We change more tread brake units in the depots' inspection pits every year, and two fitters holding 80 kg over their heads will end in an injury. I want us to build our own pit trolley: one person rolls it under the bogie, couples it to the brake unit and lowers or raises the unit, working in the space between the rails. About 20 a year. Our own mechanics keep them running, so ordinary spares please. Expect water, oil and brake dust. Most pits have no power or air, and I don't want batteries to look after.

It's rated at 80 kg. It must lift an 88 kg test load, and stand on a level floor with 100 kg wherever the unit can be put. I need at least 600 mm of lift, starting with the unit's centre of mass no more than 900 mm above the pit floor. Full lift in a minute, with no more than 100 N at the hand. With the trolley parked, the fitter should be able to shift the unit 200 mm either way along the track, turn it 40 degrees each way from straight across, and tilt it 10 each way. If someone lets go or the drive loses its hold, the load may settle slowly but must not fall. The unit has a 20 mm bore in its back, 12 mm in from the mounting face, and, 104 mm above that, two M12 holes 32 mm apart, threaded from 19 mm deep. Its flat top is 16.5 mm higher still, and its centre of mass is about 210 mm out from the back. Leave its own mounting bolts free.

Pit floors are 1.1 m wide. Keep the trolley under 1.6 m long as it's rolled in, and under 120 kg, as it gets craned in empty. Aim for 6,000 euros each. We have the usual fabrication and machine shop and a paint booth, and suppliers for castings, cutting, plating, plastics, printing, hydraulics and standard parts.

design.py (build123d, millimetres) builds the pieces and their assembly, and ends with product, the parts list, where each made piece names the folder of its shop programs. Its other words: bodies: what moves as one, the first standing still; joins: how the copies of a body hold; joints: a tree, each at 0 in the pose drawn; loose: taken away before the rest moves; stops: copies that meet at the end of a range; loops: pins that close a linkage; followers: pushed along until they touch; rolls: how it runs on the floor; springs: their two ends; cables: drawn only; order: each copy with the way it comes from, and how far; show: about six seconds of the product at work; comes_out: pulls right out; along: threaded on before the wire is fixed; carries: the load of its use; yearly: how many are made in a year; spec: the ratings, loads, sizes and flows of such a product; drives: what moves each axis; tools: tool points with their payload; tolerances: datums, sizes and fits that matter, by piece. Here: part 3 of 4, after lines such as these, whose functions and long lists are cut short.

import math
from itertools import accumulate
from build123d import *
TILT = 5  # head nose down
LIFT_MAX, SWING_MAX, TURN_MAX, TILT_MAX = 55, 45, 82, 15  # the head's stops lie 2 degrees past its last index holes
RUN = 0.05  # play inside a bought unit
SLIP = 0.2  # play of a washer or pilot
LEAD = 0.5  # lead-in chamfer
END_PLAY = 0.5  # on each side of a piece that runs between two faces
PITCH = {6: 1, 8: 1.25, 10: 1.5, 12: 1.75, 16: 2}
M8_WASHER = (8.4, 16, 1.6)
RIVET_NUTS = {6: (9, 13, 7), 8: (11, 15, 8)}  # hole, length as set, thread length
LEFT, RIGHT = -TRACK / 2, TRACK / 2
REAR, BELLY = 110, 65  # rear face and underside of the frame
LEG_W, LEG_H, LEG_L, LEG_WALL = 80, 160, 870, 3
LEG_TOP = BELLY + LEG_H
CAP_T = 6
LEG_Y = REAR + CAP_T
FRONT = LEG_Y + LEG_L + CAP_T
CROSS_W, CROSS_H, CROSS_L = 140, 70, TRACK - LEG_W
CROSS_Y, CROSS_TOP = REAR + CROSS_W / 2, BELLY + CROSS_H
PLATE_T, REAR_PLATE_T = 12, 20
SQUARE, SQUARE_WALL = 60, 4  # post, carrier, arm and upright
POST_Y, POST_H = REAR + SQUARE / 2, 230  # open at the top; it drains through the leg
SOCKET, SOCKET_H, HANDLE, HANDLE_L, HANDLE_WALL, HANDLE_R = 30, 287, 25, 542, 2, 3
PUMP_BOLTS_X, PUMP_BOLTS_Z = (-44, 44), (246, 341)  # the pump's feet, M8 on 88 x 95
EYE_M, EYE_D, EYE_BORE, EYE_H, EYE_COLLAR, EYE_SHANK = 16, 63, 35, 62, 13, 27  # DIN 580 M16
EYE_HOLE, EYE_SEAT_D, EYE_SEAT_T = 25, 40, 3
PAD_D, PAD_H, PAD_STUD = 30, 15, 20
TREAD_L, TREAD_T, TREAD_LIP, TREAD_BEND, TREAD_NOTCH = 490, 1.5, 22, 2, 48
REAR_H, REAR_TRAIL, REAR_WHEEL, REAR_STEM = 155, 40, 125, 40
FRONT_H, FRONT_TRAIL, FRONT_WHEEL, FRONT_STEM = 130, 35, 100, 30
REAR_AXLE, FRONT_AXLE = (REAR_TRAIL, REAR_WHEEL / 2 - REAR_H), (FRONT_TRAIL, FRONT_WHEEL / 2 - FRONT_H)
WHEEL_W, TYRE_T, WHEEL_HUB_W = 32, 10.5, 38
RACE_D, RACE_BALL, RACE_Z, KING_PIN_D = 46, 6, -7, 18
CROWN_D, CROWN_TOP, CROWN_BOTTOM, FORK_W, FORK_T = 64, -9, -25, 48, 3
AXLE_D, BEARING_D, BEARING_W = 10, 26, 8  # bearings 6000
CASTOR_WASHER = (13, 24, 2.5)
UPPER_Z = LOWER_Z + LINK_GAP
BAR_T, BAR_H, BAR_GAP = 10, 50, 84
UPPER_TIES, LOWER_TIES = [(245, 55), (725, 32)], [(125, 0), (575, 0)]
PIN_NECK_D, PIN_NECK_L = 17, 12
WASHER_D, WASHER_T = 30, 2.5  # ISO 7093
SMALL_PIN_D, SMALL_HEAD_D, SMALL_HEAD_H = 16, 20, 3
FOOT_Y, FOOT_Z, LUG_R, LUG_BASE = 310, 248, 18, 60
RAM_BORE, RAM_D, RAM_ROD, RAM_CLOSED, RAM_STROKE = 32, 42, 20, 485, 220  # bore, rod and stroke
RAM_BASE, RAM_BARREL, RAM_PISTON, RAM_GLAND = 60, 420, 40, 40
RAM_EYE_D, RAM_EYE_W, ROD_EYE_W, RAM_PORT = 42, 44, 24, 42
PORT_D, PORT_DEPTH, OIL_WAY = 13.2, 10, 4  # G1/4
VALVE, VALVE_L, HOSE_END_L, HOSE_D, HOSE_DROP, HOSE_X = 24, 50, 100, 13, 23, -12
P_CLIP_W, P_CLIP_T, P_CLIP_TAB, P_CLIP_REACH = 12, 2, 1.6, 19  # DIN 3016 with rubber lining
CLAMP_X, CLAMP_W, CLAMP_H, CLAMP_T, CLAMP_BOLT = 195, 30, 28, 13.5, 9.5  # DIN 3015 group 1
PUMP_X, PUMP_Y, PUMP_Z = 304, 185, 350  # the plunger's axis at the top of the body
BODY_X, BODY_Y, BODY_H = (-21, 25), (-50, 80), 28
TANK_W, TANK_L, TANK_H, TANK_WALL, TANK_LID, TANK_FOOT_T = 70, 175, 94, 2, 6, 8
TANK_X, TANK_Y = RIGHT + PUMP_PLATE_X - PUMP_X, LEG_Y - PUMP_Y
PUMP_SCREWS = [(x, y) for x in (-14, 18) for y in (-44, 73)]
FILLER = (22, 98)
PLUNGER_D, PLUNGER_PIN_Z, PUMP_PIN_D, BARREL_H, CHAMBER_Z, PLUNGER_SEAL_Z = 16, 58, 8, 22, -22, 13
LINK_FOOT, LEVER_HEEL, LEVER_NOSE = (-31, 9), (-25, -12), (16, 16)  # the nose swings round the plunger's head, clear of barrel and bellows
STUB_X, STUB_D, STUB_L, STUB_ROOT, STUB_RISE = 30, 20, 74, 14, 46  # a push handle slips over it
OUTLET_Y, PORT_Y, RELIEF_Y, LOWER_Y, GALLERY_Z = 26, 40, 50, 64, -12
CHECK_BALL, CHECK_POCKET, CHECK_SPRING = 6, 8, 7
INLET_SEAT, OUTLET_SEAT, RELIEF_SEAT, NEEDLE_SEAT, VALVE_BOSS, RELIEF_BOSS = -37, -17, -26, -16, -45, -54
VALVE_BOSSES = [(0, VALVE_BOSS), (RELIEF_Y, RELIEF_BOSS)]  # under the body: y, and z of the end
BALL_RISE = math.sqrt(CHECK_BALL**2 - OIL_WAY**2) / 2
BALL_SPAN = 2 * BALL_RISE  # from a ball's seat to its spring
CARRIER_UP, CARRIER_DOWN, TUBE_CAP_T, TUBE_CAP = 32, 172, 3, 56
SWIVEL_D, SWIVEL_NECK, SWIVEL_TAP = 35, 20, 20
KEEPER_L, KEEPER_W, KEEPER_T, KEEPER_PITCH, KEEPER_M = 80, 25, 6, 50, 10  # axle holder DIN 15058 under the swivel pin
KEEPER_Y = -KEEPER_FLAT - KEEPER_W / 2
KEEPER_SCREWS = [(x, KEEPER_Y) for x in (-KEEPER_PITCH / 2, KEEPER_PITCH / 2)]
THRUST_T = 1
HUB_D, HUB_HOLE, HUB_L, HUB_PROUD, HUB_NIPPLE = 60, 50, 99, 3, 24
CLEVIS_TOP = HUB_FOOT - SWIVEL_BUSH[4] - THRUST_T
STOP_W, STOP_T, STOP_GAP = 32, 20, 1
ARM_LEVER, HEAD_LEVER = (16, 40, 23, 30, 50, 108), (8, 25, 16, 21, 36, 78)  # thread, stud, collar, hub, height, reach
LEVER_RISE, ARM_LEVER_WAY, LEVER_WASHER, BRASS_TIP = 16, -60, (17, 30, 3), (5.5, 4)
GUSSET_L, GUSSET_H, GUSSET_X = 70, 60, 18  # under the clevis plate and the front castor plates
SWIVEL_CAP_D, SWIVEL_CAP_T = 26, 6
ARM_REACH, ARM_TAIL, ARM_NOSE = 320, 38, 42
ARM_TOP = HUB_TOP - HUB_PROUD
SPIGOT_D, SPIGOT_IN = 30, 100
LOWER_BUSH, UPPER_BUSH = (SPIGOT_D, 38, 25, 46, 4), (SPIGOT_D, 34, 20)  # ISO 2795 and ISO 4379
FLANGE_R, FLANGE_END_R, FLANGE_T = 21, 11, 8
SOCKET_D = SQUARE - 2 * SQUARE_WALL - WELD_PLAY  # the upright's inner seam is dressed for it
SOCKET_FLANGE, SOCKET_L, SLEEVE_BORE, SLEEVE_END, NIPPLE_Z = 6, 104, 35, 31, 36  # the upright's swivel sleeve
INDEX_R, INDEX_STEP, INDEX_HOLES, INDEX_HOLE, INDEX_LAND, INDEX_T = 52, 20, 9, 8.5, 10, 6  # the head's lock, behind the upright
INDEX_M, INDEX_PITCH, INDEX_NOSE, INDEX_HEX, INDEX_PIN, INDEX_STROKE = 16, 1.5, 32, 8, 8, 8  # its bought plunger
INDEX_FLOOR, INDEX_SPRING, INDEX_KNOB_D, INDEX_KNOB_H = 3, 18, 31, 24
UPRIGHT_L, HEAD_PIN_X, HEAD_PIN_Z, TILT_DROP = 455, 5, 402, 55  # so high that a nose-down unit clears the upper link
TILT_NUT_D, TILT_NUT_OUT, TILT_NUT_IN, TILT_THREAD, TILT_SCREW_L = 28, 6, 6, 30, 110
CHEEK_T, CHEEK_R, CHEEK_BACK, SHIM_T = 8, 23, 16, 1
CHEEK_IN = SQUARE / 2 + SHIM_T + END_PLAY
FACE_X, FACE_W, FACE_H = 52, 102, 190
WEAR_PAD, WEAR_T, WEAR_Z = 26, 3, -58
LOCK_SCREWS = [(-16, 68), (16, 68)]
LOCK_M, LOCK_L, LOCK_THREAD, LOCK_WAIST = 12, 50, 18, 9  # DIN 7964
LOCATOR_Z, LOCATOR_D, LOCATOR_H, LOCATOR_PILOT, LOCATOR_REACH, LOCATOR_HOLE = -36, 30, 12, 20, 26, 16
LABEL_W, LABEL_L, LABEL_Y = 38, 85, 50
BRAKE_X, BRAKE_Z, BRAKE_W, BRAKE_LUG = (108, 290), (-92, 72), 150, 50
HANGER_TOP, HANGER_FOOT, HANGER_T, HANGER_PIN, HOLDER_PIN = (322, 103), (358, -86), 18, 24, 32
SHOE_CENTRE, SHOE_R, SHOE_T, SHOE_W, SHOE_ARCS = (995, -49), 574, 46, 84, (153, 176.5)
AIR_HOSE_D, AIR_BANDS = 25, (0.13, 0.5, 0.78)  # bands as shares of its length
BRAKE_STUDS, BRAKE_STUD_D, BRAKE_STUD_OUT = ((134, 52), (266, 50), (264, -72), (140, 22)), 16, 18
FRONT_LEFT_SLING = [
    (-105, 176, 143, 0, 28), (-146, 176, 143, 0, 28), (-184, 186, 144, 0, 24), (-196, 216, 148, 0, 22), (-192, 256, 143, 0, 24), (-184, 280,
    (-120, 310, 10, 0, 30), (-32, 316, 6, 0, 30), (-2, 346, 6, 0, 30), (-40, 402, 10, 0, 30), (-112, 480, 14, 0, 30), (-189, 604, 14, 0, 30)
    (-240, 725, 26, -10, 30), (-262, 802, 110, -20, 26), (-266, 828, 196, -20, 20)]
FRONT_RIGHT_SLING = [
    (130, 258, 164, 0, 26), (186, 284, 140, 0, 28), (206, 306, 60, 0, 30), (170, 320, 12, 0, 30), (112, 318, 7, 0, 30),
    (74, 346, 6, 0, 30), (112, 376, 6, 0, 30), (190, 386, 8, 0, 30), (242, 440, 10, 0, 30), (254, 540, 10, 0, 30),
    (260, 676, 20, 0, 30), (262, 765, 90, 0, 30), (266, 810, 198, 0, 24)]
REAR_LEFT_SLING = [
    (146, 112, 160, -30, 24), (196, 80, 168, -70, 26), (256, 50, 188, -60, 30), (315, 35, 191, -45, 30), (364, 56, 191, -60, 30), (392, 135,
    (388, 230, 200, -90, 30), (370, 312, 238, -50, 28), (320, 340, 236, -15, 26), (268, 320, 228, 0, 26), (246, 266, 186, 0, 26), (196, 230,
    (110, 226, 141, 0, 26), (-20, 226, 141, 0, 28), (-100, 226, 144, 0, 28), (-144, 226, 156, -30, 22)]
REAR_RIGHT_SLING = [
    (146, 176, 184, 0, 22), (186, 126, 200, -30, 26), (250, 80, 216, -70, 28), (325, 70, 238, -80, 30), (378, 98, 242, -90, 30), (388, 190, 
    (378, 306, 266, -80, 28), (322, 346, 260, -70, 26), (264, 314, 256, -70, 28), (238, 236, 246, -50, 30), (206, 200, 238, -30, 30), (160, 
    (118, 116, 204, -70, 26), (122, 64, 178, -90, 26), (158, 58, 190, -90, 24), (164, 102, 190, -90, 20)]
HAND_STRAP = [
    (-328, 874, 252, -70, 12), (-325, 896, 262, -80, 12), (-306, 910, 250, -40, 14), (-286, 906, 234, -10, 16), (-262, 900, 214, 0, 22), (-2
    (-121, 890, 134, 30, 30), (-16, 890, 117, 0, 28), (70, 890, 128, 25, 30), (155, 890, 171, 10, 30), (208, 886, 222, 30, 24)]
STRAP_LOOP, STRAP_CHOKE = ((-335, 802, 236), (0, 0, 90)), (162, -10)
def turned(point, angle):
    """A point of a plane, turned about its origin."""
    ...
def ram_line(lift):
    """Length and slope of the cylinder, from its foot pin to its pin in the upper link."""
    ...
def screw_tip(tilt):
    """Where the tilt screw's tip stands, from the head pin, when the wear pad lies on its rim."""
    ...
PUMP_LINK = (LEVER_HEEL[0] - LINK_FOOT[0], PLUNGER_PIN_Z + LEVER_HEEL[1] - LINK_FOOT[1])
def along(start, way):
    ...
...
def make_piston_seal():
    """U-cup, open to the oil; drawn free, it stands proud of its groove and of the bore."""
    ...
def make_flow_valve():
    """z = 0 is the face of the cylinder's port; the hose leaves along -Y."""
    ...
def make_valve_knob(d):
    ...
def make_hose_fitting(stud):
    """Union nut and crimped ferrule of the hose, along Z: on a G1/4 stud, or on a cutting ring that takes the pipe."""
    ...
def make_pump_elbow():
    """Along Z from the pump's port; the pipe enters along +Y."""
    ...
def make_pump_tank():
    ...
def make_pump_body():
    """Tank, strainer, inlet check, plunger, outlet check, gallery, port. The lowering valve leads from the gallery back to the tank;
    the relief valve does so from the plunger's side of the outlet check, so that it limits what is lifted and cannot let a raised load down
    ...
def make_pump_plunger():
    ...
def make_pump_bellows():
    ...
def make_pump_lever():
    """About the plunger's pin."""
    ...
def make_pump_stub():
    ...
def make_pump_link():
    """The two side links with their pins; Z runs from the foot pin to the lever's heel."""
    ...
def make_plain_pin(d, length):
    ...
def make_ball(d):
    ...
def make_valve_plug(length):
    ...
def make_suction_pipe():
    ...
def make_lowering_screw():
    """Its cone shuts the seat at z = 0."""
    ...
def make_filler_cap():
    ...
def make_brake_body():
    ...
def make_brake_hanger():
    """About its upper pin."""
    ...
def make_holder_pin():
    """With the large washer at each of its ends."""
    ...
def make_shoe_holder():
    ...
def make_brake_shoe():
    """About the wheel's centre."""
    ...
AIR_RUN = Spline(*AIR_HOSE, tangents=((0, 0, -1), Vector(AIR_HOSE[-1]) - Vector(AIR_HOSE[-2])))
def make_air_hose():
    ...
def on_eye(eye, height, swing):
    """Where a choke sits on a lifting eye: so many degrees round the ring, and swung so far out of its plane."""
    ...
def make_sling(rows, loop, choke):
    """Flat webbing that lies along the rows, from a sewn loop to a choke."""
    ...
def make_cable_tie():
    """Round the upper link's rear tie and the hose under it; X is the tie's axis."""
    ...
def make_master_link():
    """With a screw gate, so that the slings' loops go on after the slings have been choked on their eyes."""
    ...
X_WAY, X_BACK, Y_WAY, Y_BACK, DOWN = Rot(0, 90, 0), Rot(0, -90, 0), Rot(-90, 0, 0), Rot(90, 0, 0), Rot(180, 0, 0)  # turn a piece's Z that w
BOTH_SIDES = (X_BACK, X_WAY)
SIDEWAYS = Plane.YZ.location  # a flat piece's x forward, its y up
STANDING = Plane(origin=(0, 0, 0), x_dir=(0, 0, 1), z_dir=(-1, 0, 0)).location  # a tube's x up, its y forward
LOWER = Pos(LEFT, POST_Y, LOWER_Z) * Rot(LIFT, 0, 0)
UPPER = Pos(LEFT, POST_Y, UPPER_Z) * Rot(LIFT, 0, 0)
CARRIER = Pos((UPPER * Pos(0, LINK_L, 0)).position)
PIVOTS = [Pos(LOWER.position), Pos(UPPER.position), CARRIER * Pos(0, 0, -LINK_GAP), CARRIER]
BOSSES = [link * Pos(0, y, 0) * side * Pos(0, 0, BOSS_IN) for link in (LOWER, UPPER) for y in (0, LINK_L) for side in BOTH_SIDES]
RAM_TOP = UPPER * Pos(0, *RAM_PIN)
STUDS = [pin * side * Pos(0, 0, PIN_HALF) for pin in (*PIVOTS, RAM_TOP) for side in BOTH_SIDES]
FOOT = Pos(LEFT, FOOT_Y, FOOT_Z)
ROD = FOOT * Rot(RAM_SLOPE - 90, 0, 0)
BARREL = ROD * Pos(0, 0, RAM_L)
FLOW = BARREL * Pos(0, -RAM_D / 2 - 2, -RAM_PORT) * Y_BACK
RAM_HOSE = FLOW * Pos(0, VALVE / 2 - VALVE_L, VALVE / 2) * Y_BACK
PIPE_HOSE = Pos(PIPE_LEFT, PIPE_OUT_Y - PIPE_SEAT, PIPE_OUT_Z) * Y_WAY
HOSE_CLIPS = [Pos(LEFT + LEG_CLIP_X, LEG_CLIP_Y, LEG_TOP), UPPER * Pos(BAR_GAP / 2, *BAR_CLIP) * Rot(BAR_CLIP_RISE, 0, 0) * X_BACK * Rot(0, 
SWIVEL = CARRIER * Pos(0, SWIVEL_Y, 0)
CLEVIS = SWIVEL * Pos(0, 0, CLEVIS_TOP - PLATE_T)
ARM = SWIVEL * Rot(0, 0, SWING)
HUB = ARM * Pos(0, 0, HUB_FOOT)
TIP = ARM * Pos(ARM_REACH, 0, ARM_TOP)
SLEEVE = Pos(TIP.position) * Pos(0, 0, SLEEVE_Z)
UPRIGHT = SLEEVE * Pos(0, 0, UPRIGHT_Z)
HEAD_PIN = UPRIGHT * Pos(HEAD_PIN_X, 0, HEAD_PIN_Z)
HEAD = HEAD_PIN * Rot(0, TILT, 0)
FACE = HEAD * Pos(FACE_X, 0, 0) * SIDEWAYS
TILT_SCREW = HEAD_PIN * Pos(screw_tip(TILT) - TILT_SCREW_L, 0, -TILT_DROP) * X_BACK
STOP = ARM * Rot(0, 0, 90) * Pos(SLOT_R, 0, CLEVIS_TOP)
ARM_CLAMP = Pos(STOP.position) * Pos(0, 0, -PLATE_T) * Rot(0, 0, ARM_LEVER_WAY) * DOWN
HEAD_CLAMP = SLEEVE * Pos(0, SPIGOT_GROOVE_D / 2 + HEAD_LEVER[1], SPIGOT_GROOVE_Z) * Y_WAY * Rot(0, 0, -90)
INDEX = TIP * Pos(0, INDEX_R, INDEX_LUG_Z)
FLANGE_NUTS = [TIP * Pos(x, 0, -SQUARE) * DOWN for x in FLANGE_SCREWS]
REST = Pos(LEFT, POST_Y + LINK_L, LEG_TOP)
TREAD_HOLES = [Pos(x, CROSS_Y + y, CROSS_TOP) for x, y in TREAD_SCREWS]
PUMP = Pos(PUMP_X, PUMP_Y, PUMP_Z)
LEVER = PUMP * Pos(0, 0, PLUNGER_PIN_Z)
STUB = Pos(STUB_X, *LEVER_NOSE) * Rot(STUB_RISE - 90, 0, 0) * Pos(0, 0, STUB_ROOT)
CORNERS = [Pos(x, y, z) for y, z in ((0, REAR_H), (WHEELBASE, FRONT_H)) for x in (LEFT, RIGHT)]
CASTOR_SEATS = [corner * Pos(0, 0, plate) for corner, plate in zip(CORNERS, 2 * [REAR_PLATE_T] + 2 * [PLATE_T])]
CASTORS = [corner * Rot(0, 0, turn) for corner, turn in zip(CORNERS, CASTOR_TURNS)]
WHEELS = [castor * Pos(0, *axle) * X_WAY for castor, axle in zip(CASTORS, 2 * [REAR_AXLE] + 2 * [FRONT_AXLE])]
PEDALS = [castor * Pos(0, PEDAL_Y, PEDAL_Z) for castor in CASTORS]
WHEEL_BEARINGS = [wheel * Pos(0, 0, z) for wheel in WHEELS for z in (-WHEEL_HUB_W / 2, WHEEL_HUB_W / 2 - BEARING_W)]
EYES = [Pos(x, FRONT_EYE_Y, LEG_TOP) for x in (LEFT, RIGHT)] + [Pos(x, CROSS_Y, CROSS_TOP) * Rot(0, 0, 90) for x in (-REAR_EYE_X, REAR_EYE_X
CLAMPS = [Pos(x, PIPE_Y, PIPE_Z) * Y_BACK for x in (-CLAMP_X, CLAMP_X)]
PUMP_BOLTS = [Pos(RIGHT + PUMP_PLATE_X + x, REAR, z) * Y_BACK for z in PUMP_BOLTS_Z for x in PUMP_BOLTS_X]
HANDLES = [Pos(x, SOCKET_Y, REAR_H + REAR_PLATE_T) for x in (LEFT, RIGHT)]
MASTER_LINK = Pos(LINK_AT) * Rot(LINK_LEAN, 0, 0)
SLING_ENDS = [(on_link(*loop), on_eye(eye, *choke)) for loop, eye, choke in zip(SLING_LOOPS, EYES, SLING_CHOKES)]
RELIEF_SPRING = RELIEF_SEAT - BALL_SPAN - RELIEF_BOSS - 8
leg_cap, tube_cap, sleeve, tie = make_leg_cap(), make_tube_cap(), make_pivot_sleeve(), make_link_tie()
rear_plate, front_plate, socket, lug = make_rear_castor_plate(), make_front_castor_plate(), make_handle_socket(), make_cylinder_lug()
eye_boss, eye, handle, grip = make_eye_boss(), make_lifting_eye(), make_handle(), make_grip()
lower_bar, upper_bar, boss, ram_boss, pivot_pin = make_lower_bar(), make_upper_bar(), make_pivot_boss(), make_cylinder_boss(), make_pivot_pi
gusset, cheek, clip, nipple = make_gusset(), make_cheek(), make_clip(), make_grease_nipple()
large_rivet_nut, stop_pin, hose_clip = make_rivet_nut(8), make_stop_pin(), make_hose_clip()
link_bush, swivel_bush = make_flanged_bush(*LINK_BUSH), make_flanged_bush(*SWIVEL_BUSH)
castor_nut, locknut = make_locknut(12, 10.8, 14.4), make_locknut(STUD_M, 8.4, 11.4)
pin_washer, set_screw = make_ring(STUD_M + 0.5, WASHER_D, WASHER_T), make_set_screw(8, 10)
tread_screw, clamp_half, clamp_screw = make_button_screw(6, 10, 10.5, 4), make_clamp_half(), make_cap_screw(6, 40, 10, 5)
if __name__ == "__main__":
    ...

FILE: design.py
    pump_bolt, washer, flange_screw = make_hex_bolt(8, 16), make_ring(*M8_WASHER), make_cap_screw(8, 25, 13, 6)
    lock_screw, shim, keeper_screw = make_captive_screw(), make_ring(SMALL_PIN_D + SLIP, 26, SHIM_T), make_hex_bolt(KEEPER_M, 16)
    rear_head, rear_fork, rear_pedal = make_castor_head(REAR_STEM), make_castor_fork(REAR_AXLE), make_castor_pedal(REAR_AXLE, REAR_WHEEL)
    front_head, front_fork, castor_washer = make_castor_head(FRONT_STEM), make_castor_fork(FRONT_AXLE), make_ring(*CASTOR_WASHER)
    rear_centre, rear_tyre, front_centre, front_tyre = make_wheel_centre(REAR_WHEEL), make_wheel_tyre(REAR_WHEEL), make_wheel_centre(FRONT_WHEEL), make_wheel_tyre(FRONT_WHEEL)
    castor_balls, axle, axle_nut = make_castor_balls(), make_hex_bolt(AXLE_D, 60), make_locknut(AXLE_D, 8.4, 11.4)
    inner_ring, outer_ring = make_ring(AXLE_D, 15.1, BEARING_W), make_ring(15.2, BEARING_D, BEARING_W)
    spacer = make_ring(AXLE_D + SLIP, 14, WHEEL_HUB_W - 2 * BEARING_W)
    check_ball, check_spring, pump_screw = make_ball(CHECK_BALL), make_ring(OIL_WAY, 5.2, CHECK_SPRING), make_cap_screw(6, 35, 10, 5)
    hanger, shoe, stud, band = make_brake_hanger(), make_brake_shoe(), make_plain_pin(BRAKE_STUD_D, 24), make_ring(AIR_HOSE_D + SLIP, AIR_HOSE_D + 2, 14)

    assembly = Compound(children=[
        Pos(0, CROSS_Y, BELLY + CROSS_H / 2) * make_crossmember(),  # Crossmember-1
        Pos(LEFT, LEG_Y, BELLY + LEG_H / 2) * Rot(0, 0, 90) * make_left_leg(),  # Left leg-1
        Pos(RIGHT, LEG_Y, BELLY + LEG_H / 2) * Rot(0, 0, 90) * make_right_leg(),  # Right leg-1
        *[Pos(x, y, BELLY + LEG_H / 2) * Y_BACK * leg_cap for x, y in ((LEFT, LEG_Y), (LEFT, FRONT), (RIGHT, FRONT))],  # Leg cap
        Pos(LEFT, POST_Y + (SQUARE - SQUARE_WALL + CAP_T) / 2, LEG_TOP - LEG_WALL - DIAPHRAGM_H / 2) * Y_BACK * make_leg_diaphragm(),  # Leg diaphragm-1
        Pos(RIGHT, LEG_Y, 0) * Y_BACK * make_pump_plate(),  # Pump plate-1
        *[corner * rear_plate for corner in CORNERS[:2]],  # Rear castor plate
        *[corner * Rot(0, 0, 180) * front_plate for corner in CORNERS[2:]],  # Front castor plate
        *[Pos(x - CAP_T / 2, FRONT, FRONT_H) * SIDEWAYS * gusset for x in (LEFT, RIGHT)],  # Gusset
        Pos(LEFT, POST_Y, LEG_TOP) * STANDING * make_post(),  # Post-1
        *[pivot * X_WAY * sleeve for pivot in PIVOTS],  # Pivot sleeve
        *[place * Rot(0, 0, turn) * STANDING * socket for place, turn in zip(HANDLES, (180, 0))],  # Handle socket
        *[FOOT * Rot(0, 0, turn) * Pos(-ROD_EYE_W / 2 - END_PLAY - BAR_T, 0, 0) * SIDEWAYS * lug for turn in (0, 180)],  # Cylinder lug
        *[place * eye_boss for place in EYES],  # Eye boss
        *[place * Pos(0, 0, EYE_SEAT_T) * eye for place in EYES],  # Lifting eye
        HOSE_CLIPS[0] * make_rivet_nut(6),  # Rivet nut M6-1
        *[place * large_rivet_nut for place in (REST, *FLANGE_NUTS)],  # Rivet nut M8
        REST * make_rest_pad(),  # Rest pad-1
        Pos(0, CROSS_Y, CROSS_TOP) * make_tread_plate(),  # Tread plate-1
        *[place * Pos(0, 0, TREAD_T) * tread_screw for place in TREAD_HOLES],  # Tread screw with thread lock
        *[place * STANDING * handle for place in HANDLES],  # Handle
        *[place * Pos(0, 0, HANDLE_L) * grip for place in HANDLES],  # Grip

        *[corner * rear_head for corner in CORNERS[:2]],  # Castor head
        *[corner * front_head for corner in CORNERS[2:]],  # Front castor head
        *[corner * Pos(0, 0, RACE_Z) * castor_balls for corner in CORNERS],  # Castor ball race
        *[castor * rear_fork for castor in CASTORS[:2]],  # Rear castor fork
        *[castor * front_fork for castor in CASTORS[2:]],  # Front castor fork
        *[place * rear_pedal for place in PEDALS[:2]],  # Castor pedal
        PEDALS[2] * make_left_side_pedal(),  # Front left castor pedal-1
        PEDALS[3] * make_right_side_pedal(),  # Front right castor pedal-1
        *[wheel * rear_centre for wheel in WHEELS[:2]],  # Wheel centre
        *[wheel * front_centre for wheel in WHEELS[2:]],  # Front wheel centre
        *[wheel * rear_tyre for wheel in WHEELS[:2]],  # Wheel tyre
        *[wheel * front_tyre for wheel in WHEELS[2:]],  # Front wheel tyre
        *[place * inner_ring for place in WHEEL_BEARINGS],  # Wheel bearing inner ring
        *[place * outer_ring for place in WHEEL_BEARINGS],  # Wheel bearing outer ring
        *[wheel * Pos(0, 0, BEARING_W - WHEEL_HUB_W / 2) * spacer for wheel in WHEELS],  # Wheel spacer
        *[wheel * DOWN * Pos(0, 0, FORK_W / 2) * axle for wheel in WHEELS],  # Wheel axle
        *[wheel * Pos(0, 0, FORK_W / 2) * axle_nut for wheel in WHEELS],  # Wheel axle nut
        *[place * castor_washer for place in CASTOR_SEATS],  # Castor washer
        *[place * Pos(0, 0, CASTOR_WASHER[2]) * castor_nut for place in CASTOR_SEATS],  # Castor locknut

        *[LOWER * Pos(x, 0, 0) * SIDEWAYS * lower_bar for x in (-BAR_GAP / 2 - BAR_T, BAR_GAP / 2)],  # Lower bar
        *[UPPER * Pos(x, 0, 0) * SIDEWAYS * upper_bar for x in (-BAR_GAP / 2 - BAR_T, BAR_GAP / 2)],  # Upper bar
        *[link * Pos(0, *at) * SIDEWAYS * tie for link, ties in ((LOWER, LOWER_TIES), (UPPER, UPPER_TIES)) for at in ties],  # Link tie
        UPPER * Pos(HOSE_X, *UPPER_TIES[0]) * make_cable_tie(),  # Cable tie-1
        *[place * hose_clip for place in HOSE_CLIPS],  # Hose clip
        HOSE_CLIPS[0] * Pos(0, 0, P_CLIP_TAB) * make_button_screw(6, 16, 10.5, 4),  # Leg clip screw with thread lock-1
        HOSE_CLIPS[1] * Pos(0, 0, P_CLIP_TAB) * make_button_screw(6, 10, 10.5, 4),  # Bar clip screw with thread lock-1
        *[place * boss for place in BOSSES],  # Pivot boss
        *[place * link_bush for place in BOSSES],  # Link bush
        *[RAM_TOP * side * Pos(0, 0, RAM_EYE_W / 2 + END_PLAY) * ram_boss for side in BOTH_SIDES],  # Cylinder boss
        *[pivot * X_WAY * pivot_pin for pivot in PIVOTS],  # Pivot pin
        *[pivot * Y_WAY * Pos(0, 0, PIN_NECK_D / 2 + 10) * set_screw for pivot in PIVOTS],  # Pin set screw with thread lock
        RAM_TOP * X_WAY * make_cylinder_pin(),  # Cylinder pin-1
        *[stud * pin_washer for stud in STUDS],  # Pin washer
        *[stud * Pos(0, 0, WASHER_T) * locknut for stud in STUDS],  # Pin locknut
        FOOT * X_BACK * Pos(0, 0, FOOT_GRIP / 2) * make_foot_pin(),  # Foot pin-1
        FOOT * X_WAY * Pos(0, 0, FOOT_GRIP / 2) * clip,  # Pin clip-1

        BARREL * make_cylinder_barrel(),  # Cylinder barrel-1
        BARREL * make_cylinder_gland(),  # Cylinder gland-1
        BARREL * Pos(0, 0, 30 - RAM_BARREL) * make_o_ring(RAM_BORE - 3.6, 2),  # Gland O-ring-1
        BARREL * Pos(0, 0, -RAM_BARREL - 6) * make_ring(RAM_ROD, RAM_ROD + 6, 4),  # Rod wiper-1
        ROD * make_cylinder_rod(),  # Cylinder rod-1
        RAM_TOP * X_WAY * make_eye_ball(RAM_EYE_W),  # Barrel eye ball-1
        FOOT * X_WAY * make_eye_ball(ROD_EYE_W),  # Rod eye ball-1
        ROD * Pos(0, 0, PISTON_TOP) * make_cylinder_piston(),  # Cylinder piston-1
        ROD * Pos(0, 0, PISTON_TOP - 12) * make_piston_seal(),  # Piston seal-1
        ROD * Pos(0, 0, PISTON_TOP - 32) * make_ring(RAM_BORE - 4, RAM_BORE - RUN, 10),  # Piston wear ring-1
        FLOW * make_flow_valve(),  # Flow valve-1
        FLOW * Pos(0, 0, VALVE) * make_valve_knob(22),  # Flow valve knob-1
        RAM_HOSE * make_hose_fitting(stud=True),  # Hose stud fitting-1
        PIPE_HOSE * make_hose_fitting(stud=False),  # Hose union-1
        make_pressure_pipe(),  # Pressure pipe-1
        *[clamp * Rot(0, turn, 0) * clamp_half for turn in (180, 0) for clamp in CLAMPS],  # Pipe clamp half
        *[clamp * Pos(0, -CLAMP_BOLT, CLAMP_T) * clamp_screw for clamp in CLAMPS],  # Pipe clamp screw with thread lock
        PUMP * Pos(BODY_X[0], PORT_Y, GALLERY_Z) * X_BACK * make_pump_elbow(),  # Pump elbow-1

        PUMP * make_pump_tank(),  # Pump tank-1
        PUMP * make_pump_body(),  # Pump body-1
        *[PUMP * Pos(x, y, 0) * pump_screw for x, y in PUMP_SCREWS],  # Pump body screw
        PUMP * make_pump_plunger(),  # Pump plunger-1
        PUMP * Pos(0, 0, PLUNGER_SEAL_Z) * make_o_ring(PLUNGER_D - 0.4, 2),  # Plunger O-ring-1
        PUMP * make_pump_bellows(),  # Pump bellows-1
        LEVER * make_pump_lever(),  # Pump lever-1
        LEVER * STUB * make_pump_stub(),  # Pump lever stub-1
        LEVER * X_WAY * make_plain_pin(PUMP_PIN_D, 40),  # Plunger pin-1
        PUMP * Pos(0, *LINK_FOOT) * Rot(-math.degrees(math.atan2(*PUMP_LINK)), 0, 0) * make_pump_link(),  # Pump link-1
        *[PUMP * Pos(0, y, z) * check_ball for y, z in ((0, INLET_SEAT + BALL_RISE), (OUTLET_Y, OUTLET_SEAT + BALL_RISE), (RELIEF_Y, RELIEF_SEAT - BALL_RISE))],  # Valve ball
        *[PUMP * Pos(0, y, seat + BALL_SPAN) * check_spring for y, seat in ((0, INLET_SEAT), (OUTLET_Y, OUTLET_SEAT))],  # Check spring
        PUMP * Pos(0, OUTLET_Y, 0) * make_valve_plug(-OUTLET_SEAT - BALL_SPAN - CHECK_SPRING),  # Outlet plug-1
        PUMP * Pos(0, RELIEF_Y, RELIEF_BOSS + 8) * make_ring(4, 7, RELIEF_SPRING),  # Relief spring-1
        PUMP * Pos(0, RELIEF_Y, RELIEF_BOSS) * make_ring(3, CHECK_POCKET, 8),  # Relief screw-1
        PUMP * Pos(0, 0, VALVE_BOSS) * make_suction_pipe(),  # Suction strainer-1
        PUMP * Pos(0, LOWER_Y, NEEDLE_SEAT) * make_lowering_screw(),  # Lowering screw-1
        PUMP * Pos(*FILLER, -BODY_H) * make_filler_cap(),  # Filler cap-1
        *[place * washer for place in PUMP_BOLTS],  # Pump washer
        *[place * Pos(0, 0, M8_WASHER[2]) * pump_bolt for place in PUMP_BOLTS],  # Pump bolt with thread lock

        CARRIER * Pos(0, 0, -CARRIER_DOWN) * STANDING * make_carrier_tube(),  # Carrier tube-1
        CARRIER * Pos(0, 0, -CARRIER_DOWN) * DOWN * tube_cap,  # Tube cap-1
        SWIVEL * Pos(0, 0, CARRIER_UP) * make_top_plate(),  # Top plate-1
        CLEVIS * make_clevis_plate(),  # Clevis plate-1
        *[SWIVEL * Pos(x, STOP_PIN_Y, CLEVIS_TOP) * stop_pin for x in (STOP_PIN_X, -STOP_PIN_X)],  # Stop pin
        *[CARRIER * Pos(x + CAP_T / 2, SQUARE / 2, CLEVIS_TOP - PLATE_T) * STANDING * Rot(0, 0, 180) * gusset for x in (-GUSSET_X, GUSSET_X)],  # Gusset
        CARRIER * Pos(0, LABEL_Y, CARRIER_UP + PLATE_T) * make_rating_plate(),  # Rating plate-1
        SWIVEL * Pos(0, 0, CARRIER_UP) * make_swivel_pin(),  # Swivel pin-1
        SWIVEL * Pos(0, 0, CARRIER_UP + PLATE_T) * make_swivel_cap(),  # Swivel cap-1
        SWIVEL * Pos(0, 0, CARRIER_UP + PLATE_T + SWIVEL_CAP_T) * make_button_screw(10, 20, 17.5, 6),  # Cap screw with thread lock-1
        CLEVIS * Pos(0, KEEPER_Y, 0) * make_keeper(),  # Swivel pin keeper-1
        *[CLEVIS * Pos(x, y, -KEEPER_T) * DOWN * keeper_screw for x, y in KEEPER_SCREWS],  # Keeper screw with thread lock
        SWIVEL * Pos(0, 0, CLEVIS_TOP) * make_ring(SWIVEL_D + SLIP, 52, THRUST_T),  # Arm thrust washer-1

        ARM * Pos(0, 0, ARM_TOP - SQUARE / 2) * make_arm(),  # Arm-1
        *[ARM * Pos(x, 0, ARM_TOP - SQUARE / 2) * side * tube_cap for x, side in zip((-ARM_TAIL, ARM_REACH + ARM_NOSE), BOTH_SIDES)],  # Tube cap
        HUB * make_swivel_hub(),  # Swivel hub-1
        STOP * Pos(0, 0, STOP_GAP) * make_stop_lug(),  # Stop lug-1
        *[HUB * place * swivel_bush for place in (Pos(0, 0, 0), Pos(0, 0, HUB_L) * DOWN)],  # Swivel bush
        ARM_CLAMP * make_ring(*LEVER_WASHER),  # Clamp washer-1
        ARM_CLAMP * Pos(0, 0, LEVER_WASHER[2]) * make_clamp_lever(*ARM_LEVER),  # Arm clamp lever-1
        HUB * Pos(-HUB_D / 2, 0, HUB_NIPPLE) * X_BACK * nipple,  # Grease nipple-1
        TIP * make_spigot(),  # Spigot-1
        TIP * Pos(0, 0, -SQUARE - FLANGE_T) * make_spigot_flange(),  # Spigot flange-1
        *[place * Pos(0, 0, FLANGE_T) * washer for place in FLANGE_NUTS],  # Flange washer
        *[place * Pos(0, 0, FLANGE_T + M8_WASHER[2]) * flange_screw for place in FLANGE_NUTS],  # Flange screw with thread lock
        TIP * make_ring(SPIGOT_D + SLIP, 47, THRUST_T),  # Upright thrust washer-1
        INDEX * make_index_lug(),  # Index lug-1
        INDEX * make_index_plunger(),  # Index plunger-1
        INDEX * Pos(0, 0, INDEX_FLOOR) * make_ring(INDEX_STEM + LEAD, INDEX_PIN - LEAD, INDEX_SPRING),  # Index spring-1
        INDEX * make_index_pin(),  # Index pin-1

        UPRIGHT * Rot(0, 0, -90) * STANDING * make_upright(),  # Upright-1
        UPRIGHT * Pos(0, 0, UPRIGHT_L) * tube_cap,  # Upright cap-1
        SLEEVE * make_swivel_sleeve(),  # Swivel sleeve-1
        SLEEVE * Pos(0, 0, SOCKET_L) * make_stop_disc(),  # Stop disc-1
        UPRIGHT * Pos(0, 0, -INDEX_T) * make_index_plate(),  # Index plate-1
        SLEEVE * make_flanged_bush(*LOWER_BUSH),  # Lower spigot bush-1
        SLEEVE * Pos(0, 0, SPIGOT_IN - UPPER_BUSH[2]) * make_plain_bush(*UPPER_BUSH),  # Upper spigot bush-1
        HEAD_CLAMP * make_clamp_lever(*HEAD_LEVER, BRASS_TIP),  # Head clamp lever-1
        SLEEVE * Pos(0, SOCKET_D / 2, NIPPLE_Z) * Y_WAY * nipple,  # Grease nipple-2
        UPRIGHT * Pos(SQUARE / 2 + TILT_NUT_IN, 0, HEAD_PIN_Z - TILT_DROP) * X_WAY * make_tilt_nut(),  # Tilt nut-1
        TILT_SCREW * make_hex_bolt(16, TILT_SCREW_L),  # Tilt screw-1
        HEAD_PIN * Y_BACK * Pos(0, 0, HEAD_GRIP / 2) * make_head_pin(),  # Head pin-1
        HEAD_PIN * Y_WAY * Pos(0, 0, HEAD_GRIP / 2) * clip,  # Pin clip-2
        *[HEAD_PIN * side * Pos(0, 0, SQUARE / 2) * shim for side in (Y_BACK, Y_WAY)],  # Head shim

        *[HEAD * side * Pos(0, 0, -CHEEK_IN - CHEEK_T) * cheek for side in (Y_WAY, Y_BACK)],  # Cheek
        FACE * make_face_plate(),  # Face plate-1
        FACE * Pos(0, WEAR_Z, -WEAR_T) * make_wear_pad(),  # Wear pad-1
        HEAD * Pos(FACE_X + BAR_T, 0, FACE_H / 2 - BAR_T) * make_head_lip(),  # Head lip-1
        FACE * Pos(0, LOCATOR_Z, BAR_T) * make_locator(),  # Locator-1
        *[FACE * Pos(y, z, 0) * DOWN * lock_screw for y, z in LOCK_SCREWS],  # Lock screw

        HEAD * make_brake_body(),  # Brake unit body-1
        *[HEAD * Pos(HANGER_TOP[0], y * (BRAKE_W - HANGER_T) / 2, HANGER_TOP[1]) * hanger for y in (-1, 1)],  # Brake unit hanger
        HEAD * make_shoe_holder(),  # Brake unit shoe holder-1
        HEAD * Pos(HANGER_TOP[0], 0, HANGER_TOP[1]) * Y_WAY * make_plain_pin(HANGER_PIN, BRAKE_W + 12),  # Brake unit hanger pin-1
        HEAD * Pos(HANGER_FOOT[0], 0, HANGER_FOOT[1]) * Y_WAY * make_holder_pin(),  # Brake unit holder pin-1
        *[HEAD * Pos(SHOE_CENTRE[0], 0, SHOE_CENTRE[1]) * Y_BACK * Rot(0, 0, start) * shoe for start in SHOE_ARCS],  # Brake unit shoe
        HEAD * make_air_hose(),  # Brake unit air hose-1
        *[HEAD * along(AIR_RUN @ share, AIR_RUN % share).location * Pos(0, 0, -7) * band for share in AIR_BANDS],  # Brake unit hose band
        *[HEAD * Pos(x, 12 - BRAKE_W / 2 - BRAKE_STUD_OUT, z) * Y_WAY * stud for x, z in BRAKE_STUDS],  # Brake unit stud
        make_sling(FRONT_LEFT_SLING, *SLING_ENDS[0]),  # Front left sling-1
        make_sling(FRONT_RIGHT_SLING, *SLING_ENDS[1]),  # Front right sling-1
        make_sling(REAR_LEFT_SLING, *SLING_ENDS[2]),  # Rear left sling-1
        make_sling(REAR_RIGHT_SLING, *SLING_ENDS[3]),  # Rear right sling-1
        make_sling(HAND_STRAP, Location(*STRAP_LOOP), on_eye(EYES[1], *STRAP_CHOKE)),  # Hand strap-1
        MASTER_LINK * make_master_link(),  # Master link-1
    ])


# ================================================================ the product
RED, YELLOW, ZINC, YELLOW_ZINC = "#c4141f paint", "#f5b800 paint", "zinc steel", "#c9cba0 zinc steel"
BLACK, RUBBER, BRAKE_GREY, WEBBING = "black paint", "black rubber", "#45444c paint", "#77707c fabric"
S235, S355, CRMO = "mild steel S235", "structural steel S355", "alloy steel 42CrMo4"
CASTOR = "swivel castor with total-stop brake, wheel 125 x 32 rear, 100 x 32 with left or right side pedal front, polyurethane tread, ball bearings, M12 stem, 200 kg"
RAM = "hydraulic cylinder 32/20 x 220, single acting, 160 bar, maintenance-free spherical bearings in both eyes"
RELIEF_BAR = 62  # from the foot of the lift it raises the 88 kg test load, and about 100 kg at most
HAND_PUMP = f"hydraulic hand pump 5 cm3, single acting, 1 litre tank, check and lowering valves, relief valve ahead of the outlet check, set to {RELIEF_BAR} bar"
PLUNGER = "index plunger M16 x 1.5, hardened pin 8, with rest position"
FLOW_VALVE = "flow control and hose burst valve G1/4, 250 bar"
BRAKE_UNIT = "tread brake unit"
SLING = "polyester webbing sling 30 mm x {} m with sewn loops, 500 kg, 400 kg choked"


def made(name, material, finish, **more):
    return name, {"folder": name.lower().replace(" ", "_"), "material": material, "finish": finish, **more}


def bought(name, sold_as, finish=None, material=None, grams=None, **more):
    return name, {key: value for key, value in {"bought": sold_as, "finish": finish, "material": material, "grams": grams, **more}.items() if value}


def thread(d, start, end, male=False, pitch=None):
    return {"male": male, "d": d, "pitch": pitch or PITCH[d], "from": list(start), "to": list(end)}


def port_thread(start, end, male=False):
    return thread(PORT_D, start, end, male, 1.337)


def copies(name, *numbers):
    return [f"{name}-{n}" for n in numbers or (1,)]


def first(name, count):
    return copies(name, *range(1, count + 1))


def ones(*names):
    return [f"{name}-1" for name in names]


def spot(place, *offset):
    return [round(v, 3) for v in (place * Pos(*offset) if offset else place).position]


def way(place, *direction):
    return [round(v, 6) for v in (place * Pos(*direction)).position - place.position]


def put(what, direction=None, travel=60, **more):
    return {"put": [what] if isinstance(what, str) else what, **({"from": list(direction), "travel": travel} if direction else {}), **more}


def joined(kind, one, *others):
    return [[one, other, kind] for other in others]


def hinge(name, on, moves, place, axis, limits=None, **more):
    return {"name": name, "type": "hinge", "on": on, "moves": moves, "at": spot(place), "axis": list(axis), **({"range": list(limits)} if limits else {}), **more}


UP, BELOW, TO_LEFT, TO_RIGHT, AHEAD, BEHIND = (0, 0, 1), (0, 0, -1), (-1, 0, 0), (1, 0, 0), (0, 1, 0), (0, -1, 0)
CORNER_NAMES = ("rear left", "rear right", "front left", "front right")
HEADS, FORKS, TYRES, CENTRES = (first(rear, 2) + first(front, 2) for rear, front in (
    ("Castor head", "Front castor head"), ("Rear castor fork", "Front castor fork"), ("Wheel tyre", "Front wheel tyre"), ("Wheel centre", "Front wheel centre")))
BRAKE_PEDALS = first("Castor pedal", 2) + ones("Front left castor pedal", "Front right castor pedal")
CASTOR_FORKS = [[fork, *copies("Wheel bearing inner ring", 2 * n - 1, 2 * n), f"Wheel spacer-{n}", f"Wheel axle-{n}", f"Wheel axle nut-{n}", f"Castor ball race-{n}"] for n, fork in enumerate(FORKS, 1)]
CASTOR_WHEELS = [[tyre, centre, *copies("Wheel bearing outer ring", 2 * n - 1, 2 * n)] for n, (tyre, centre) in enumerate(zip(TYRES, CENTRES), 1)]
SLINGS = ("Front left sling", "Front right sling", "Rear left sling", "Rear right sling")
RAM_BARREL_PARTS = ones("Cylinder barrel", "Cylinder gland", "Gland O-ring", "Rod wiper")
RAM_ROD_PARTS = ones("Cylinder rod", "Cylinder piston", "Piston seal", "Piston wear ring")
PUMP_PARTS = [*ones("Pump tank", "Pump body", "Pump plunger", "Plunger O-ring", "Pump bellows", "Pump lever", "Pump lever stub", "Plunger pin", "Pump link", "Outlet plug",
                    "Relief spring", "Relief screw", "Suction strainer", "Lowering screw", "Filler cap"), *first("Pump body screw", 4), *first("Valve ball", 3), *first("Check spring", 2)]
BRAKE_PARTS = [*ones("Brake unit body", "Brake unit shoe holder", "Brake unit air hose", "Brake unit hanger pin", "Brake unit holder pin"), *first("Brake unit hanger", 2), *first("Brake unit shoe", 2),
               *first("Brake unit hose band", len(AIR_BANDS)), *first("Brake unit stud", len(BRAKE_STUDS))]
TILT_TURNS = [round((screw_tip(t) - screw_tip(TILT)) / PITCH[16] * 360) for t in (TILT_MAX, -TILT_MAX)]
LOCK_TURNS = round((LOCK_L - LOCK_THREAD - BAR_T) / PITCH[LOCK_M] * 360)
RAM_FORCE = RELIEF_BAR / 10 * math.pi * RAM_BORE**2 / 4


def ram_torque(lift):
    """What the cylinder gives about the upper link's pivot, in N m."""
    return round(RAM_FORCE * -turned((FOOT_Y - POST_Y, FOOT_Z - UPPER_Z), -ram_line(lift)[1])[1] / 1000)


def link_steps(name, bars, ties, bosses, extra=()):
    left, right = bars
    return {"group": name, "steps": [
        put(left), *([put(extra[0], TO_RIGHT)] if extra else []), put(ties, TO_RIGHT), *([put(extra[1], TO_RIGHT)] if extra else []), put(right, TO_RIGHT),
        put(copies("Pivot boss", *bosses[::2]), TO_LEFT), put(copies("Pivot boss", *bosses[1::2]), TO_RIGHT),
        put(copies("Link bush", *bosses[::2]), TO_RIGHT, 30), put(copies("Link bush", *bosses[1::2]), TO_LEFT, 30)]}


def pin_steps(pin, n):
    return [put(pin, TO_RIGHT, 170), put(f"Pin washer-{2 * n - 1}", TO_LEFT, 30), put(f"Pin washer-{2 * n}", TO_RIGHT, 30),
            put(f"Pin locknut-{2 * n - 1}", TO_LEFT, 30), put(f"Pin locknut-{2 * n}", TO_RIGHT, 30)]


product = {
    "name": "Railway brake block manipulator trolley",
    "yearly": 20,
    "pieces": dict([
        *[made(name, S235, RED) for name in ("Handle socket", "Tube cap", "Gusset")],
        *[made(name, S355, RED) for name in ("Crossmember", "Left leg", "Right leg", "Leg cap", "Leg diaphragm", "Pump plate", "Post", "Cylinder lug", "Carrier tube")],
        *[made(name, S355, RED) for name in ("Rear castor plate", "Front castor plate", "Pivot sleeve", "Eye boss", "Top plate", "Clevis plate", "Stop pin", "Arm", "Swivel hub", "Stop lug", "Index lug")],
        *[made(name, S355, YELLOW) for name in ("Lower bar", "Upper bar", "Link tie", "Pivot boss", "Cylinder boss", "Upright", "Swivel sleeve", "Stop disc", "Index plate", "Tilt nut")],
        *[made(name, S355, YELLOW_ZINC) for name in ("Cheek", "Face plate", "Head lip", "Locator")],
        *[made(name, S235, ZINC) for name in ("Handle", "Pressure pipe")],
        *[made(name, S355, ZINC) for name in ("Spigot", "Spigot flange")],
        *[made(name, CRMO, ZINC) for name in ("Pivot pin", "Cylinder pin", "Foot pin", "Head pin", "Swivel pin")],
        made("Upright cap", S235, YELLOW, folder="tube_cap"),
        made("Swivel cap", CRMO, "blackened steel"),
        made("Wear pad", "wear steel 450 HB", YELLOW_ZINC),
        made("Tread plate", "aluminium 5052-H32", "aluminium"),

        bought("Lifting eye", "lifting eye bolt DIN 580 M16", ZINC, "steel", 280, threads=[thread(EYE_M, (0, 0, 0), (0, 0, -EYE_SHANK), True)]),
        bought("Rest pad", "rubber buffer 30 x 15 with M8 x 20 stud", RUBBER, "rubber NR", 28, threads=[thread(8, (0, 0, 0), (0, 0, -PAD_STUD), True)]),
        bought("Grip", "push-on hand grip for square tube 25", "black plastic", "TPE", 45),
        bought("Rating plate", "self-adhesive aluminium rating plate 85 x 38", "aluminium", "aluminium", 4),
        bought("Tread screw with thread lock", "ISO7380 M6x10", ZINC), bought("Castor washer", "ISO7089 M12"), bought("Castor locknut", "ISO7040 M12"), bought("Pin locknut", "ISO7040 M10"),
        bought("Pin set screw with thread lock", "ISO4026 M8x10"), bought("Pin clip", "DIN6799 12"),
        bought("Pipe clamp screw with thread lock", "ISO4762 M6x40", ZINC), bought("Pump washer", "ISO7089 M8"), bought("Pump bolt with thread lock", "ISO4017 M8x16"),
        bought("Cap screw with thread lock", "ISO7380 M10x20", "blackened steel"), bought("Clamp washer", "ISO7089 M16"),
        bought("Swivel pin keeper", "axle holder DIN 15058, 25 x 6", ZINC, "steel", 85), bought("Keeper screw with thread lock", "ISO4017 M10x16", ZINC),
        bought("Flange screw with thread lock", "ISO4762 M8x25", ZINC), bought("Flange washer", "ISO7089 M8"),
        bought("Tilt screw", "ISO4017 M16x110", ZINC), bought("Leg clip screw with thread lock", "ISO7380 M6x16"), bought("Bar clip screw with thread lock", "ISO7380 M6x10"),
        bought("Lock screw", "captive socket head screw with waisted shank, DIN 7964 M12 x 50, 8.8", ZINC, "steel", 52, threads=[thread(LOCK_M, (0, 0, LOCK_THREAD - LOCK_L), (0, 0, -LOCK_L), True)]),
        bought("Pin washer", "large washer 10.5 x 30 x 2.5, ISO 7093", ZINC, "steel", 12),
        *[bought(f"Rivet nut M{d}", f"knurled rivet nut M{d}, flush head", ZINC, "steel", grams, threads=[thread(d, (0, 0, threaded - length), (0, 0, -length))])
          for (d, (_, length, threaded)), grams in zip(RIVET_NUTS.items(), (3, 5))],
        bought("Head shim", "shim washer 16 x 26 x 1", "bronze", "phosphor bronze", 3),
        bought("Arm thrust washer", "hardened thrust washer AS 3552", "steel", "steel", 9),
        bought("Upright thrust washer", "hardened thrust washer AS 3047", "steel", "steel", 8),
        bought("Link bush", "wrapped flanged bronze bush 20 x 23 x 25, self-lubricating with graphite pockets, bore H9 when fitted", "bronze", "phosphor bronze", 26),
        bought("Swivel bush", "wrapped flanged bronze bush 35 x 39 x 20, bore H9 when fitted", "bronze", "phosphor bronze", 54),
        bought("Lower spigot bush", "flanged bronze bush 30 x 38 x 25, bore H8 when fitted", "bronze", "phosphor bronze", 110),
        bought("Upper spigot bush", "bronze bush 30 x 34 x 20, bore H8 when fitted", "bronze", "phosphor bronze", 35),
        bought("Arm clamp lever", "adjustable clamp lever 108, M16 x 40", BLACK, "steel", 350, threads=[thread(ARM_LEVER[0], (0, 0, 0), (0, 0, -ARM_LEVER[1]), True)]),
        bought("Head clamp lever", "adjustable clamp lever 78, M8 x 25 with brass tip", BLACK, "steel", 125, threads=[thread(HEAD_LEVER[0], (0, 0, 0), (0, 0, BRASS_TIP[1] - HEAD_LEVER[1]), True)]),
        bought("Index plunger", PLUNGER, "blackened steel", "steel", 52, threads=[thread(INDEX_M, (0, 0, 0), (0, 0, INDEX_NOSE), True, INDEX_PITCH)]),
        bought("Index pin", PLUNGER, "black plastic", "hardened shaft steel", 25), bought("Index spring", PLUNGER, "steel", "spring steel", 1),
        bought("Grease nipple", "grease nipple DIN 71412 M6", ZINC, "steel", 3, threads=[thread(6, (0, 0, 0), (0, 0, -5.5), True)]),

        *[bought(name, CASTOR, ZINC, "steel", 200, threads=[thread(12, (0, 0, 0), (0, 0, stem), True)]) for name, stem in (("Castor head", REAR_STEM), ("Front castor head", FRONT_STEM))],
        bought("Castor ball race", CASTOR, "steel", "steel", 12), bought("Rear castor fork", CASTOR, ZINC, "steel", 400), bought("Front castor fork", CASTOR, ZINC, "steel", 360),
        bought("Castor pedal", CASTOR, ZINC, "steel", 80), bought("Wheel centre", CASTOR, "black plastic", "PA6", 200), bought("Wheel tyre", CASTOR, "#93412f plastic", "polyurethane", 170),
        bought("Front left castor pedal", CASTOR, ZINC, "steel", 180), bought("Front right castor pedal", CASTOR, ZINC, "steel", 180),
        bought("Front wheel centre", CASTOR, "black plastic", "PA6", 120), bought("Front wheel tyre", CASTOR, "#93412f plastic", "polyurethane", 130),
        bought("Wheel bearing inner ring", CASTOR, "steel", "steel", 6), bought("Wheel bearing outer ring", CASTOR, "steel", "steel", 13), bought("Wheel spacer", CASTOR, ZINC, "steel", 15),
        bought("Wheel axle", CASTOR, ZINC, "steel", 50, threads=[thread(AXLE_D, (0, 0, -40), (0, 0, -60), True)]),
        bought("Wheel axle nut", CASTOR, ZINC, "steel", 12, threads=[thread(AXLE_D, (0, 0, 0), (0, 0, 8.4))]),

        bought("Cylinder barrel", RAM, BLACK, "steel", 2290, threads=[port_thread((0, -RAM_D / 2 - 2, -RAM_PORT), (0, PORT_DEPTH - RAM_D / 2, -RAM_PORT)),
                                                                     thread(RAM_BORE, (0, 0, -RAM_BARREL), (0, 0, 22 - RAM_BARREL), pitch=1.5)]),
        bought("Cylinder gland", RAM, BLACK, "cast iron", 310, threads=[thread(RAM_BORE, (0, 0, -RAM_BARREL), (0, 0, 20 - RAM_BARREL), True, 1.5)]),
        bought("Barrel eye ball", RAM, "steel", "bearing steel 100Cr6", 75), bought("Rod eye ball", RAM, "steel", "bearing steel 100Cr6", 55),
        bought("Gland O-ring", RAM, RUBBER, "rubber NBR", 1), bought("Rod wiper", RAM, RUBBER, "rubber NBR", 1),
        bought("Cylinder rod", RAM, "chrome", "steel", 1050, threads=[thread(14, (0, 0, PISTON_TOP - RAM_PISTON), (0, 0, PISTON_TOP - 14), True, 1.5)]),
        bought("Cylinder piston", RAM, "steel", "steel", 180, threads=[thread(14, (0, 0, -RAM_PISTON), (0, 0, -10), pitch=1.5)]),
        bought("Piston seal", RAM, "#2a62b5 rubber", "rubber NBR", 2), bought("Piston wear ring", RAM, "#d9772b plastic", "acetal (POM)", 3),
        bought("Flow valve", FLOW_VALVE, YELLOW_ZINC, "steel", 210, threads=[port_thread((0, 0, 0), (0, 0, -PORT_DEPTH), True),
                                                                             port_thread((0, VALVE / 2 - VALVE_L, VALVE / 2), (0, VALVE / 2 - VALVE_L + PORT_DEPTH + 2, VALVE / 2)),
                                                                             thread(6, (0, 0, VALVE), (0, 0, VALVE - 8))]),
        bought("Flow valve knob", FLOW_VALVE, "#40171a plastic", "PA6", 8, threads=[thread(6, (0, 0, 0), (0, 0, -6), True)]),
        bought("Hose stud fitting", "crimped hose end DN6 with G1/4 stud", ZINC, "steel", 130, threads=[port_thread((0, 0, 0), (0, 0, -PORT_DEPTH), True)]),
        bought("Hose union", "crimped hose end DN6 with 10L cutting-ring union", ZINC, "steel", 130),
        bought("Pump elbow", "stud elbow G1/4 to 10L with cutting ring", ZINC, "steel", 110, threads=[port_thread((0, 0, 0), (0, 0, -PORT_DEPTH), True)]),
        bought("Hose clip", "rubber-lined P-clip DIN 3016, 13 x 12", RUBBER, "steel", 8),
        bought("Cable tie", "cable tie 4.8 x 200", "black plastic", "PA6", 1, flexible=True),
        bought("Pipe clamp half", "half of pipe clamp DIN 3015 group 1, 10 mm", "#14201f plastic", "PP", 7),

        bought("Pump tank", HAND_PUMP, "#8c8c88 paint", "steel", 2900,  # with its oil
               threads=[thread(8, (TANK_X + x, TANK_Y, z - PUMP_Z), (TANK_X + x, TANK_Y + TANK_FOOT_T, z - PUMP_Z)) for x in PUMP_BOLTS_X for z in PUMP_BOLTS_Z]
               + [thread(6, (x, y, -BODY_H), (x, y, -BODY_H - TANK_LID)) for x, y in PUMP_SCREWS] + [thread(14, (*FILLER, -BODY_H), (*FILLER, -BODY_H - TANK_LID), pitch=1.5)]),
        bought("Pump body", HAND_PUMP, BLACK, "cast iron", 1200, threads=[port_thread((BODY_X[0], PORT_Y, GALLERY_Z), (BODY_X[0] + PORT_DEPTH + 2, PORT_Y, GALLERY_Z)),
                                                                         thread(8, (0, LOWER_Y, 0), (0, LOWER_Y, GALLERY_Z + 3)), thread(CHECK_POCKET, (0, OUTLET_Y, 0), (0, OUTLET_Y, -8), pitch=1),
                                                                         *[thread(CHECK_POCKET, (0, y, end), (0, y, end + 10), pitch=1) for y, end in VALVE_BOSSES]]),
        bought("Pump body screw", HAND_PUMP, ZINC, "steel", 10, threads=[thread(6, (0, 0, -11), (0, 0, -35), True)]),
        bought("Pump plunger", HAND_PUMP, "chrome", "steel", 100), bought("Plunger O-ring", HAND_PUMP, RUBBER, "rubber NBR", 1), bought("Pump bellows", HAND_PUMP, RUBBER, "rubber NBR", 9),
        bought("Pump lever", HAND_PUMP, BLACK, "steel", 220, threads=[thread(12, spot(STUB), spot(STUB, 0, 0, -STUB_ROOT))]),
        bought("Pump lever stub", HAND_PUMP, "#b9ab72 zinc steel", "steel", 190, threads=[thread(12, (0, 0, 0), (0, 0, 1 - STUB_ROOT), True)]), bought("Plunger pin", HAND_PUMP, ZINC, "steel", 16),
        bought("Pump link", HAND_PUMP, ZINC, "steel", 60), bought("Valve ball", HAND_PUMP, "steel", "steel", 1), bought("Check spring", HAND_PUMP, "steel", "spring steel", 0.2),
        bought("Outlet plug", HAND_PUMP, ZINC, "steel", 5, threads=[thread(CHECK_POCKET, (0, 0, 0), (0, 0, -5), True, 1)]), bought("Relief spring", HAND_PUMP, "steel", "spring steel", 2),
        bought("Relief screw", HAND_PUMP, "steel", "steel", 3, threads=[thread(CHECK_POCKET, (0, 0, 0), (0, 0, 8), True, 1)]),
        bought("Suction strainer", HAND_PUMP, "brass", "brass", 30, threads=[thread(CHECK_POCKET, (0, 0, 0), (0, 0, 8), True, 1)]),
        bought("Filler cap", HAND_PUMP, "#c4141f plastic", "PA6", 6, threads=[thread(14, (0, 0, 0), (0, 0, -TANK_LID - 2), True, 1.5)]),
        bought("Lowering screw", HAND_PUMP, "#c4141f plastic", "steel", 34, threads=[thread(8, (0, 0, 8), (0, 0, 26), True)]),

        bought("Brake unit body", BRAKE_UNIT, "#38373f paint", "cast iron", 42000, prop=True,
               threads=[thread(LOCK_M, (FACE_X + BAR_T + LOCK_THREAD + 1, y, z), (FACE_X + BAR_T + BRAKE_LUG - 4, y, z)) for y, z in LOCK_SCREWS]),
        bought("Brake unit hose band", BRAKE_UNIT, "stainless steel", "stainless steel 304", 8, prop=True), bought("Brake unit stud", BRAKE_UNIT, ZINC, "steel", 38, prop=True),
        bought("Brake unit hanger", BRAKE_UNIT, BRAKE_GREY, "steel", 2200, prop=True), bought("Brake unit shoe holder", BRAKE_UNIT, "#565662 paint", "cast iron", 13000, prop=True),
        bought("Brake unit shoe", BRAKE_UNIT, "#6a5c62 paint", "cast iron", 7000, prop=True), bought("Brake unit air hose", BRAKE_UNIT, RUBBER, "rubber", 200, prop=True),
        bought("Brake unit hanger pin", BRAKE_UNIT, ZINC, "steel", 570, prop=True), bought("Brake unit holder pin", BRAKE_UNIT, "#6e5038 paint", "steel", 1020, prop=True),
        *[bought(name, SLING.format(1.4), WEBBING, "fabric", 135) for name in SLINGS], bought("Hand strap", SLING.format(0.95), WEBBING, "fabric", 90),
        bought("Master link", "screw-gate master link 11 mm, 1000 kg", "#b5423a paint", "steel", 180),
    ]),

    "bodies": {
        "frame": ones("Crossmember"),
        "lower link": [*first("Lower bar", 2), *first("Link tie", 2), *first("Pivot boss", 4), *first("Link bush", 4)],
        "upper link": [*first("Upper bar", 2), *copies("Link tie", 3, 4), *copies("Pivot boss", 5, 6, 7, 8), *copies("Link bush", 5, 6, 7, 8), *first("Cylinder boss", 2), "Cylinder pin-1", "Cable tie-1",
                       "Hose clip-2", *ones("Bar clip screw with thread lock", "Barrel eye ball"), *copies("Pin washer", 9, 10), *copies("Pin locknut", 9, 10)],
        "carrier": [*ones("Carrier tube", "Tube cap", "Top plate", "Clevis plate", "Rating plate", "Swivel pin", "Swivel cap", "Cap screw with thread lock", "Arm thrust washer"), *copies("Gusset", 3, 4), *first("Stop pin", 2),
                    "Swivel pin keeper-1", *first("Keeper screw with thread lock", 2),
                    *copies("Pivot sleeve", 3, 4), *copies("Pivot pin", 3, 4), *copies("Pin set screw with thread lock", 3, 4), *copies("Pin washer", 5, 6, 7, 8), *copies("Pin locknut", 5, 6, 7, 8)],
        "arm": [*ones("Arm", "Swivel hub", "Stop lug", "Grease nipple", "Spigot", "Spigot flange", "Upright thrust washer", "Index lug", "Index plunger", "Index spring"), *copies("Tube cap", 2, 3), *first("Swivel bush", 2),
                *copies("Rivet nut M8", 2, 3), *first("Flange washer", 2), *first("Flange screw with thread lock", 2)],
        "arm lever": ones("Arm clamp lever", "Clamp washer"),
        "index pin": ones("Index pin"),
        "upright": [*ones("Upright", "Upright cap", "Swivel sleeve", "Lower spigot bush", "Upper spigot bush", "Stop disc", "Index plate", "Tilt nut", "Head pin"), "Grease nipple-2", "Pin clip-2", *first("Head shim", 2)],
        "head lever": ones("Head clamp lever"),
        "tilt screw": ["Tilt screw-1"],
        "head": [*ones("Face plate", "Wear pad", "Head lip", "Locator"), *first("Cheek", 2), *BRAKE_PARTS],
        **{f"lock screw {n}": [screw] for n, screw in enumerate(first("Lock screw", 2), 1)},
        "rod": RAM_ROD_PARTS,
        "barrel": RAM_BARREL_PARTS + ones("Flow valve", "Flow valve knob", "Hose stud fitting"),
        "plunger": ones("Pump plunger", "Plunger pin"),
        "pump lever": ones("Pump lever", "Pump lever stub"),
        "pump link": ["Pump link-1"],
        "lowering screw": ["Lowering screw-1"],
        "left handle": ["Handle-1", "Grip-1"], "right handle": ["Handle-2", "Grip-2"],
        **{f"{corner} fork": parts for corner, parts in zip(CORNER_NAMES, CASTOR_FORKS)},
        **{f"{corner} wheel": parts for corner, parts in zip(CORNER_NAMES, CASTOR_WHEELS)},
        **{f"{corner} pedal": [pedal] for corner, pedal in zip(CORNER_NAMES, BRAKE_PEDALS)},
    },

    # Welds are MAG fillets, and plug welds at the tabs, the stubs and the top of the swivel sleeve; all are made before the coat.
    "joins": [
        *joined("weld", "Left leg-1", "Crossmember-1", "Leg cap-1", "Leg cap-2", "Leg diaphragm-1", "Post-1", "Eye boss-1", *first("Cylinder lug", 2)),
        *joined("weld", "Right leg-1", "Crossmember-1", "Pump plate-1", "Leg cap-3", "Eye boss-2"),
        *joined("weld", "Crossmember-1", "Leg cap-1", "Pump plate-1", *copies("Eye boss", 3, 4)),
        *joined("weld", "Leg cap-1", "Rear castor plate-1"), *joined("weld", "Pump plate-1", "Rear castor plate-2", "Handle socket-2"),
        *[join for n in (1, 2) for join in joined("weld", f"Leg cap-{n + 1}", f"Front castor plate-{n}", f"Gusset-{n}") + joined("weld", f"Front castor plate-{n}", f"Gusset-{n}")],
        *joined("weld", "Post-1", "Leg cap-1", "Handle socket-1", *first("Pivot sleeve", 2)),
        *[[f"Rear castor plate-{n}", f"Handle socket-{n}", "weld"] for n in (1, 2)],
        *[[f"{bar}-{side}", other, "weld"] for bar, ties, boss in (("Lower bar", (1, 2), 0), ("Upper bar", (3, 4), 4)) for side in (1, 2)
          for other in copies("Link tie", *ties) + copies("Pivot boss", boss + side, boss + side + 2)],
        *[[f"Upper bar-{n}", f"Cylinder boss-{n}", "weld"] for n in (1, 2)],
        *joined("weld", "Carrier tube-1", "Tube cap-1", "Top plate-1", "Clevis plate-1", *copies("Gusset", 3, 4), *copies("Pivot sleeve", 3, 4)),
        *joined("weld", "Clevis plate-1", *copies("Gusset", 3, 4), *first("Stop pin", 2)),
        *joined("weld", "Arm-1", "Swivel hub-1", "Index lug-1", *copies("Tube cap", 2, 3)), *joined("weld", "Swivel hub-1", "Stop lug-1"), *joined("weld", "Spigot-1", "Spigot flange-1"),
        *joined("weld", "Upright-1", "Swivel sleeve-1", "Tilt nut-1", "Upright cap-1", "Index plate-1"), *joined("weld", "Swivel sleeve-1", "Stop disc-1", "Index plate-1"),
        *joined("weld", "Face plate-1", "Wear pad-1", "Head lip-1", "Locator-1", *first("Cheek", 2)),
        *[[f"Pivot boss-{n}", f"Link bush-{n}", "press"] for n in range(1, 9)],
        *joined("press", "Swivel hub-1", *first("Swivel bush", 2)), *joined("press", "Swivel sleeve-1", "Lower spigot bush-1", "Upper spigot bush-1"),
        *[[f"Handle-{n}", f"Grip-{n}", "press"] for n in (1, 2)],
        *joined("snap", "Pin clip-1", "Foot pin-1"), *joined("snap", "Pin clip-2", "Head pin-1"),
        *joined("crimp", "Pressure pipe-1", "Pump elbow-1", "Hose union-1"),  # cutting rings under union nuts, which can be undone
        *joined("crimp", "Left leg-1", "Rivet nut M6-1", "Rivet nut M8-1"),
        *joined("crimp", "Arm-1", *copies("Rivet nut M8", 2, 3)),  # rivet nuts are upset behind the wall with their tool
        *joined("glue", "Top plate-1", "Rating plate-1"), *joined("tie", "Cable tie-1", "Link tie-3"),
        *joined("press", "Pump plunger-1", "Plunger pin-1"),
        *joined("press", "Cylinder piston-1", "Piston seal-1"), *joined("press", "Pump body-1", "Pump bellows-1"),  # both are only stretched over their seats

        # Four legs of one length, each choked on its own eye and hung on the master link by its other loop, so that none can run.
        # The trolley is craned empty, its links raised 30 degrees to free the front left eye. The hand strap bears no load: it steers the hanging trolley.
        *[[sling, eye, "tie"] for sling, eye in zip(ones(*SLINGS), first("Lifting eye", 4))], *joined("tie", "Hand strap-1", "Lifting eye-2"),
        *joined("linked", "Master link-1", *ones(*SLINGS)),
    ],
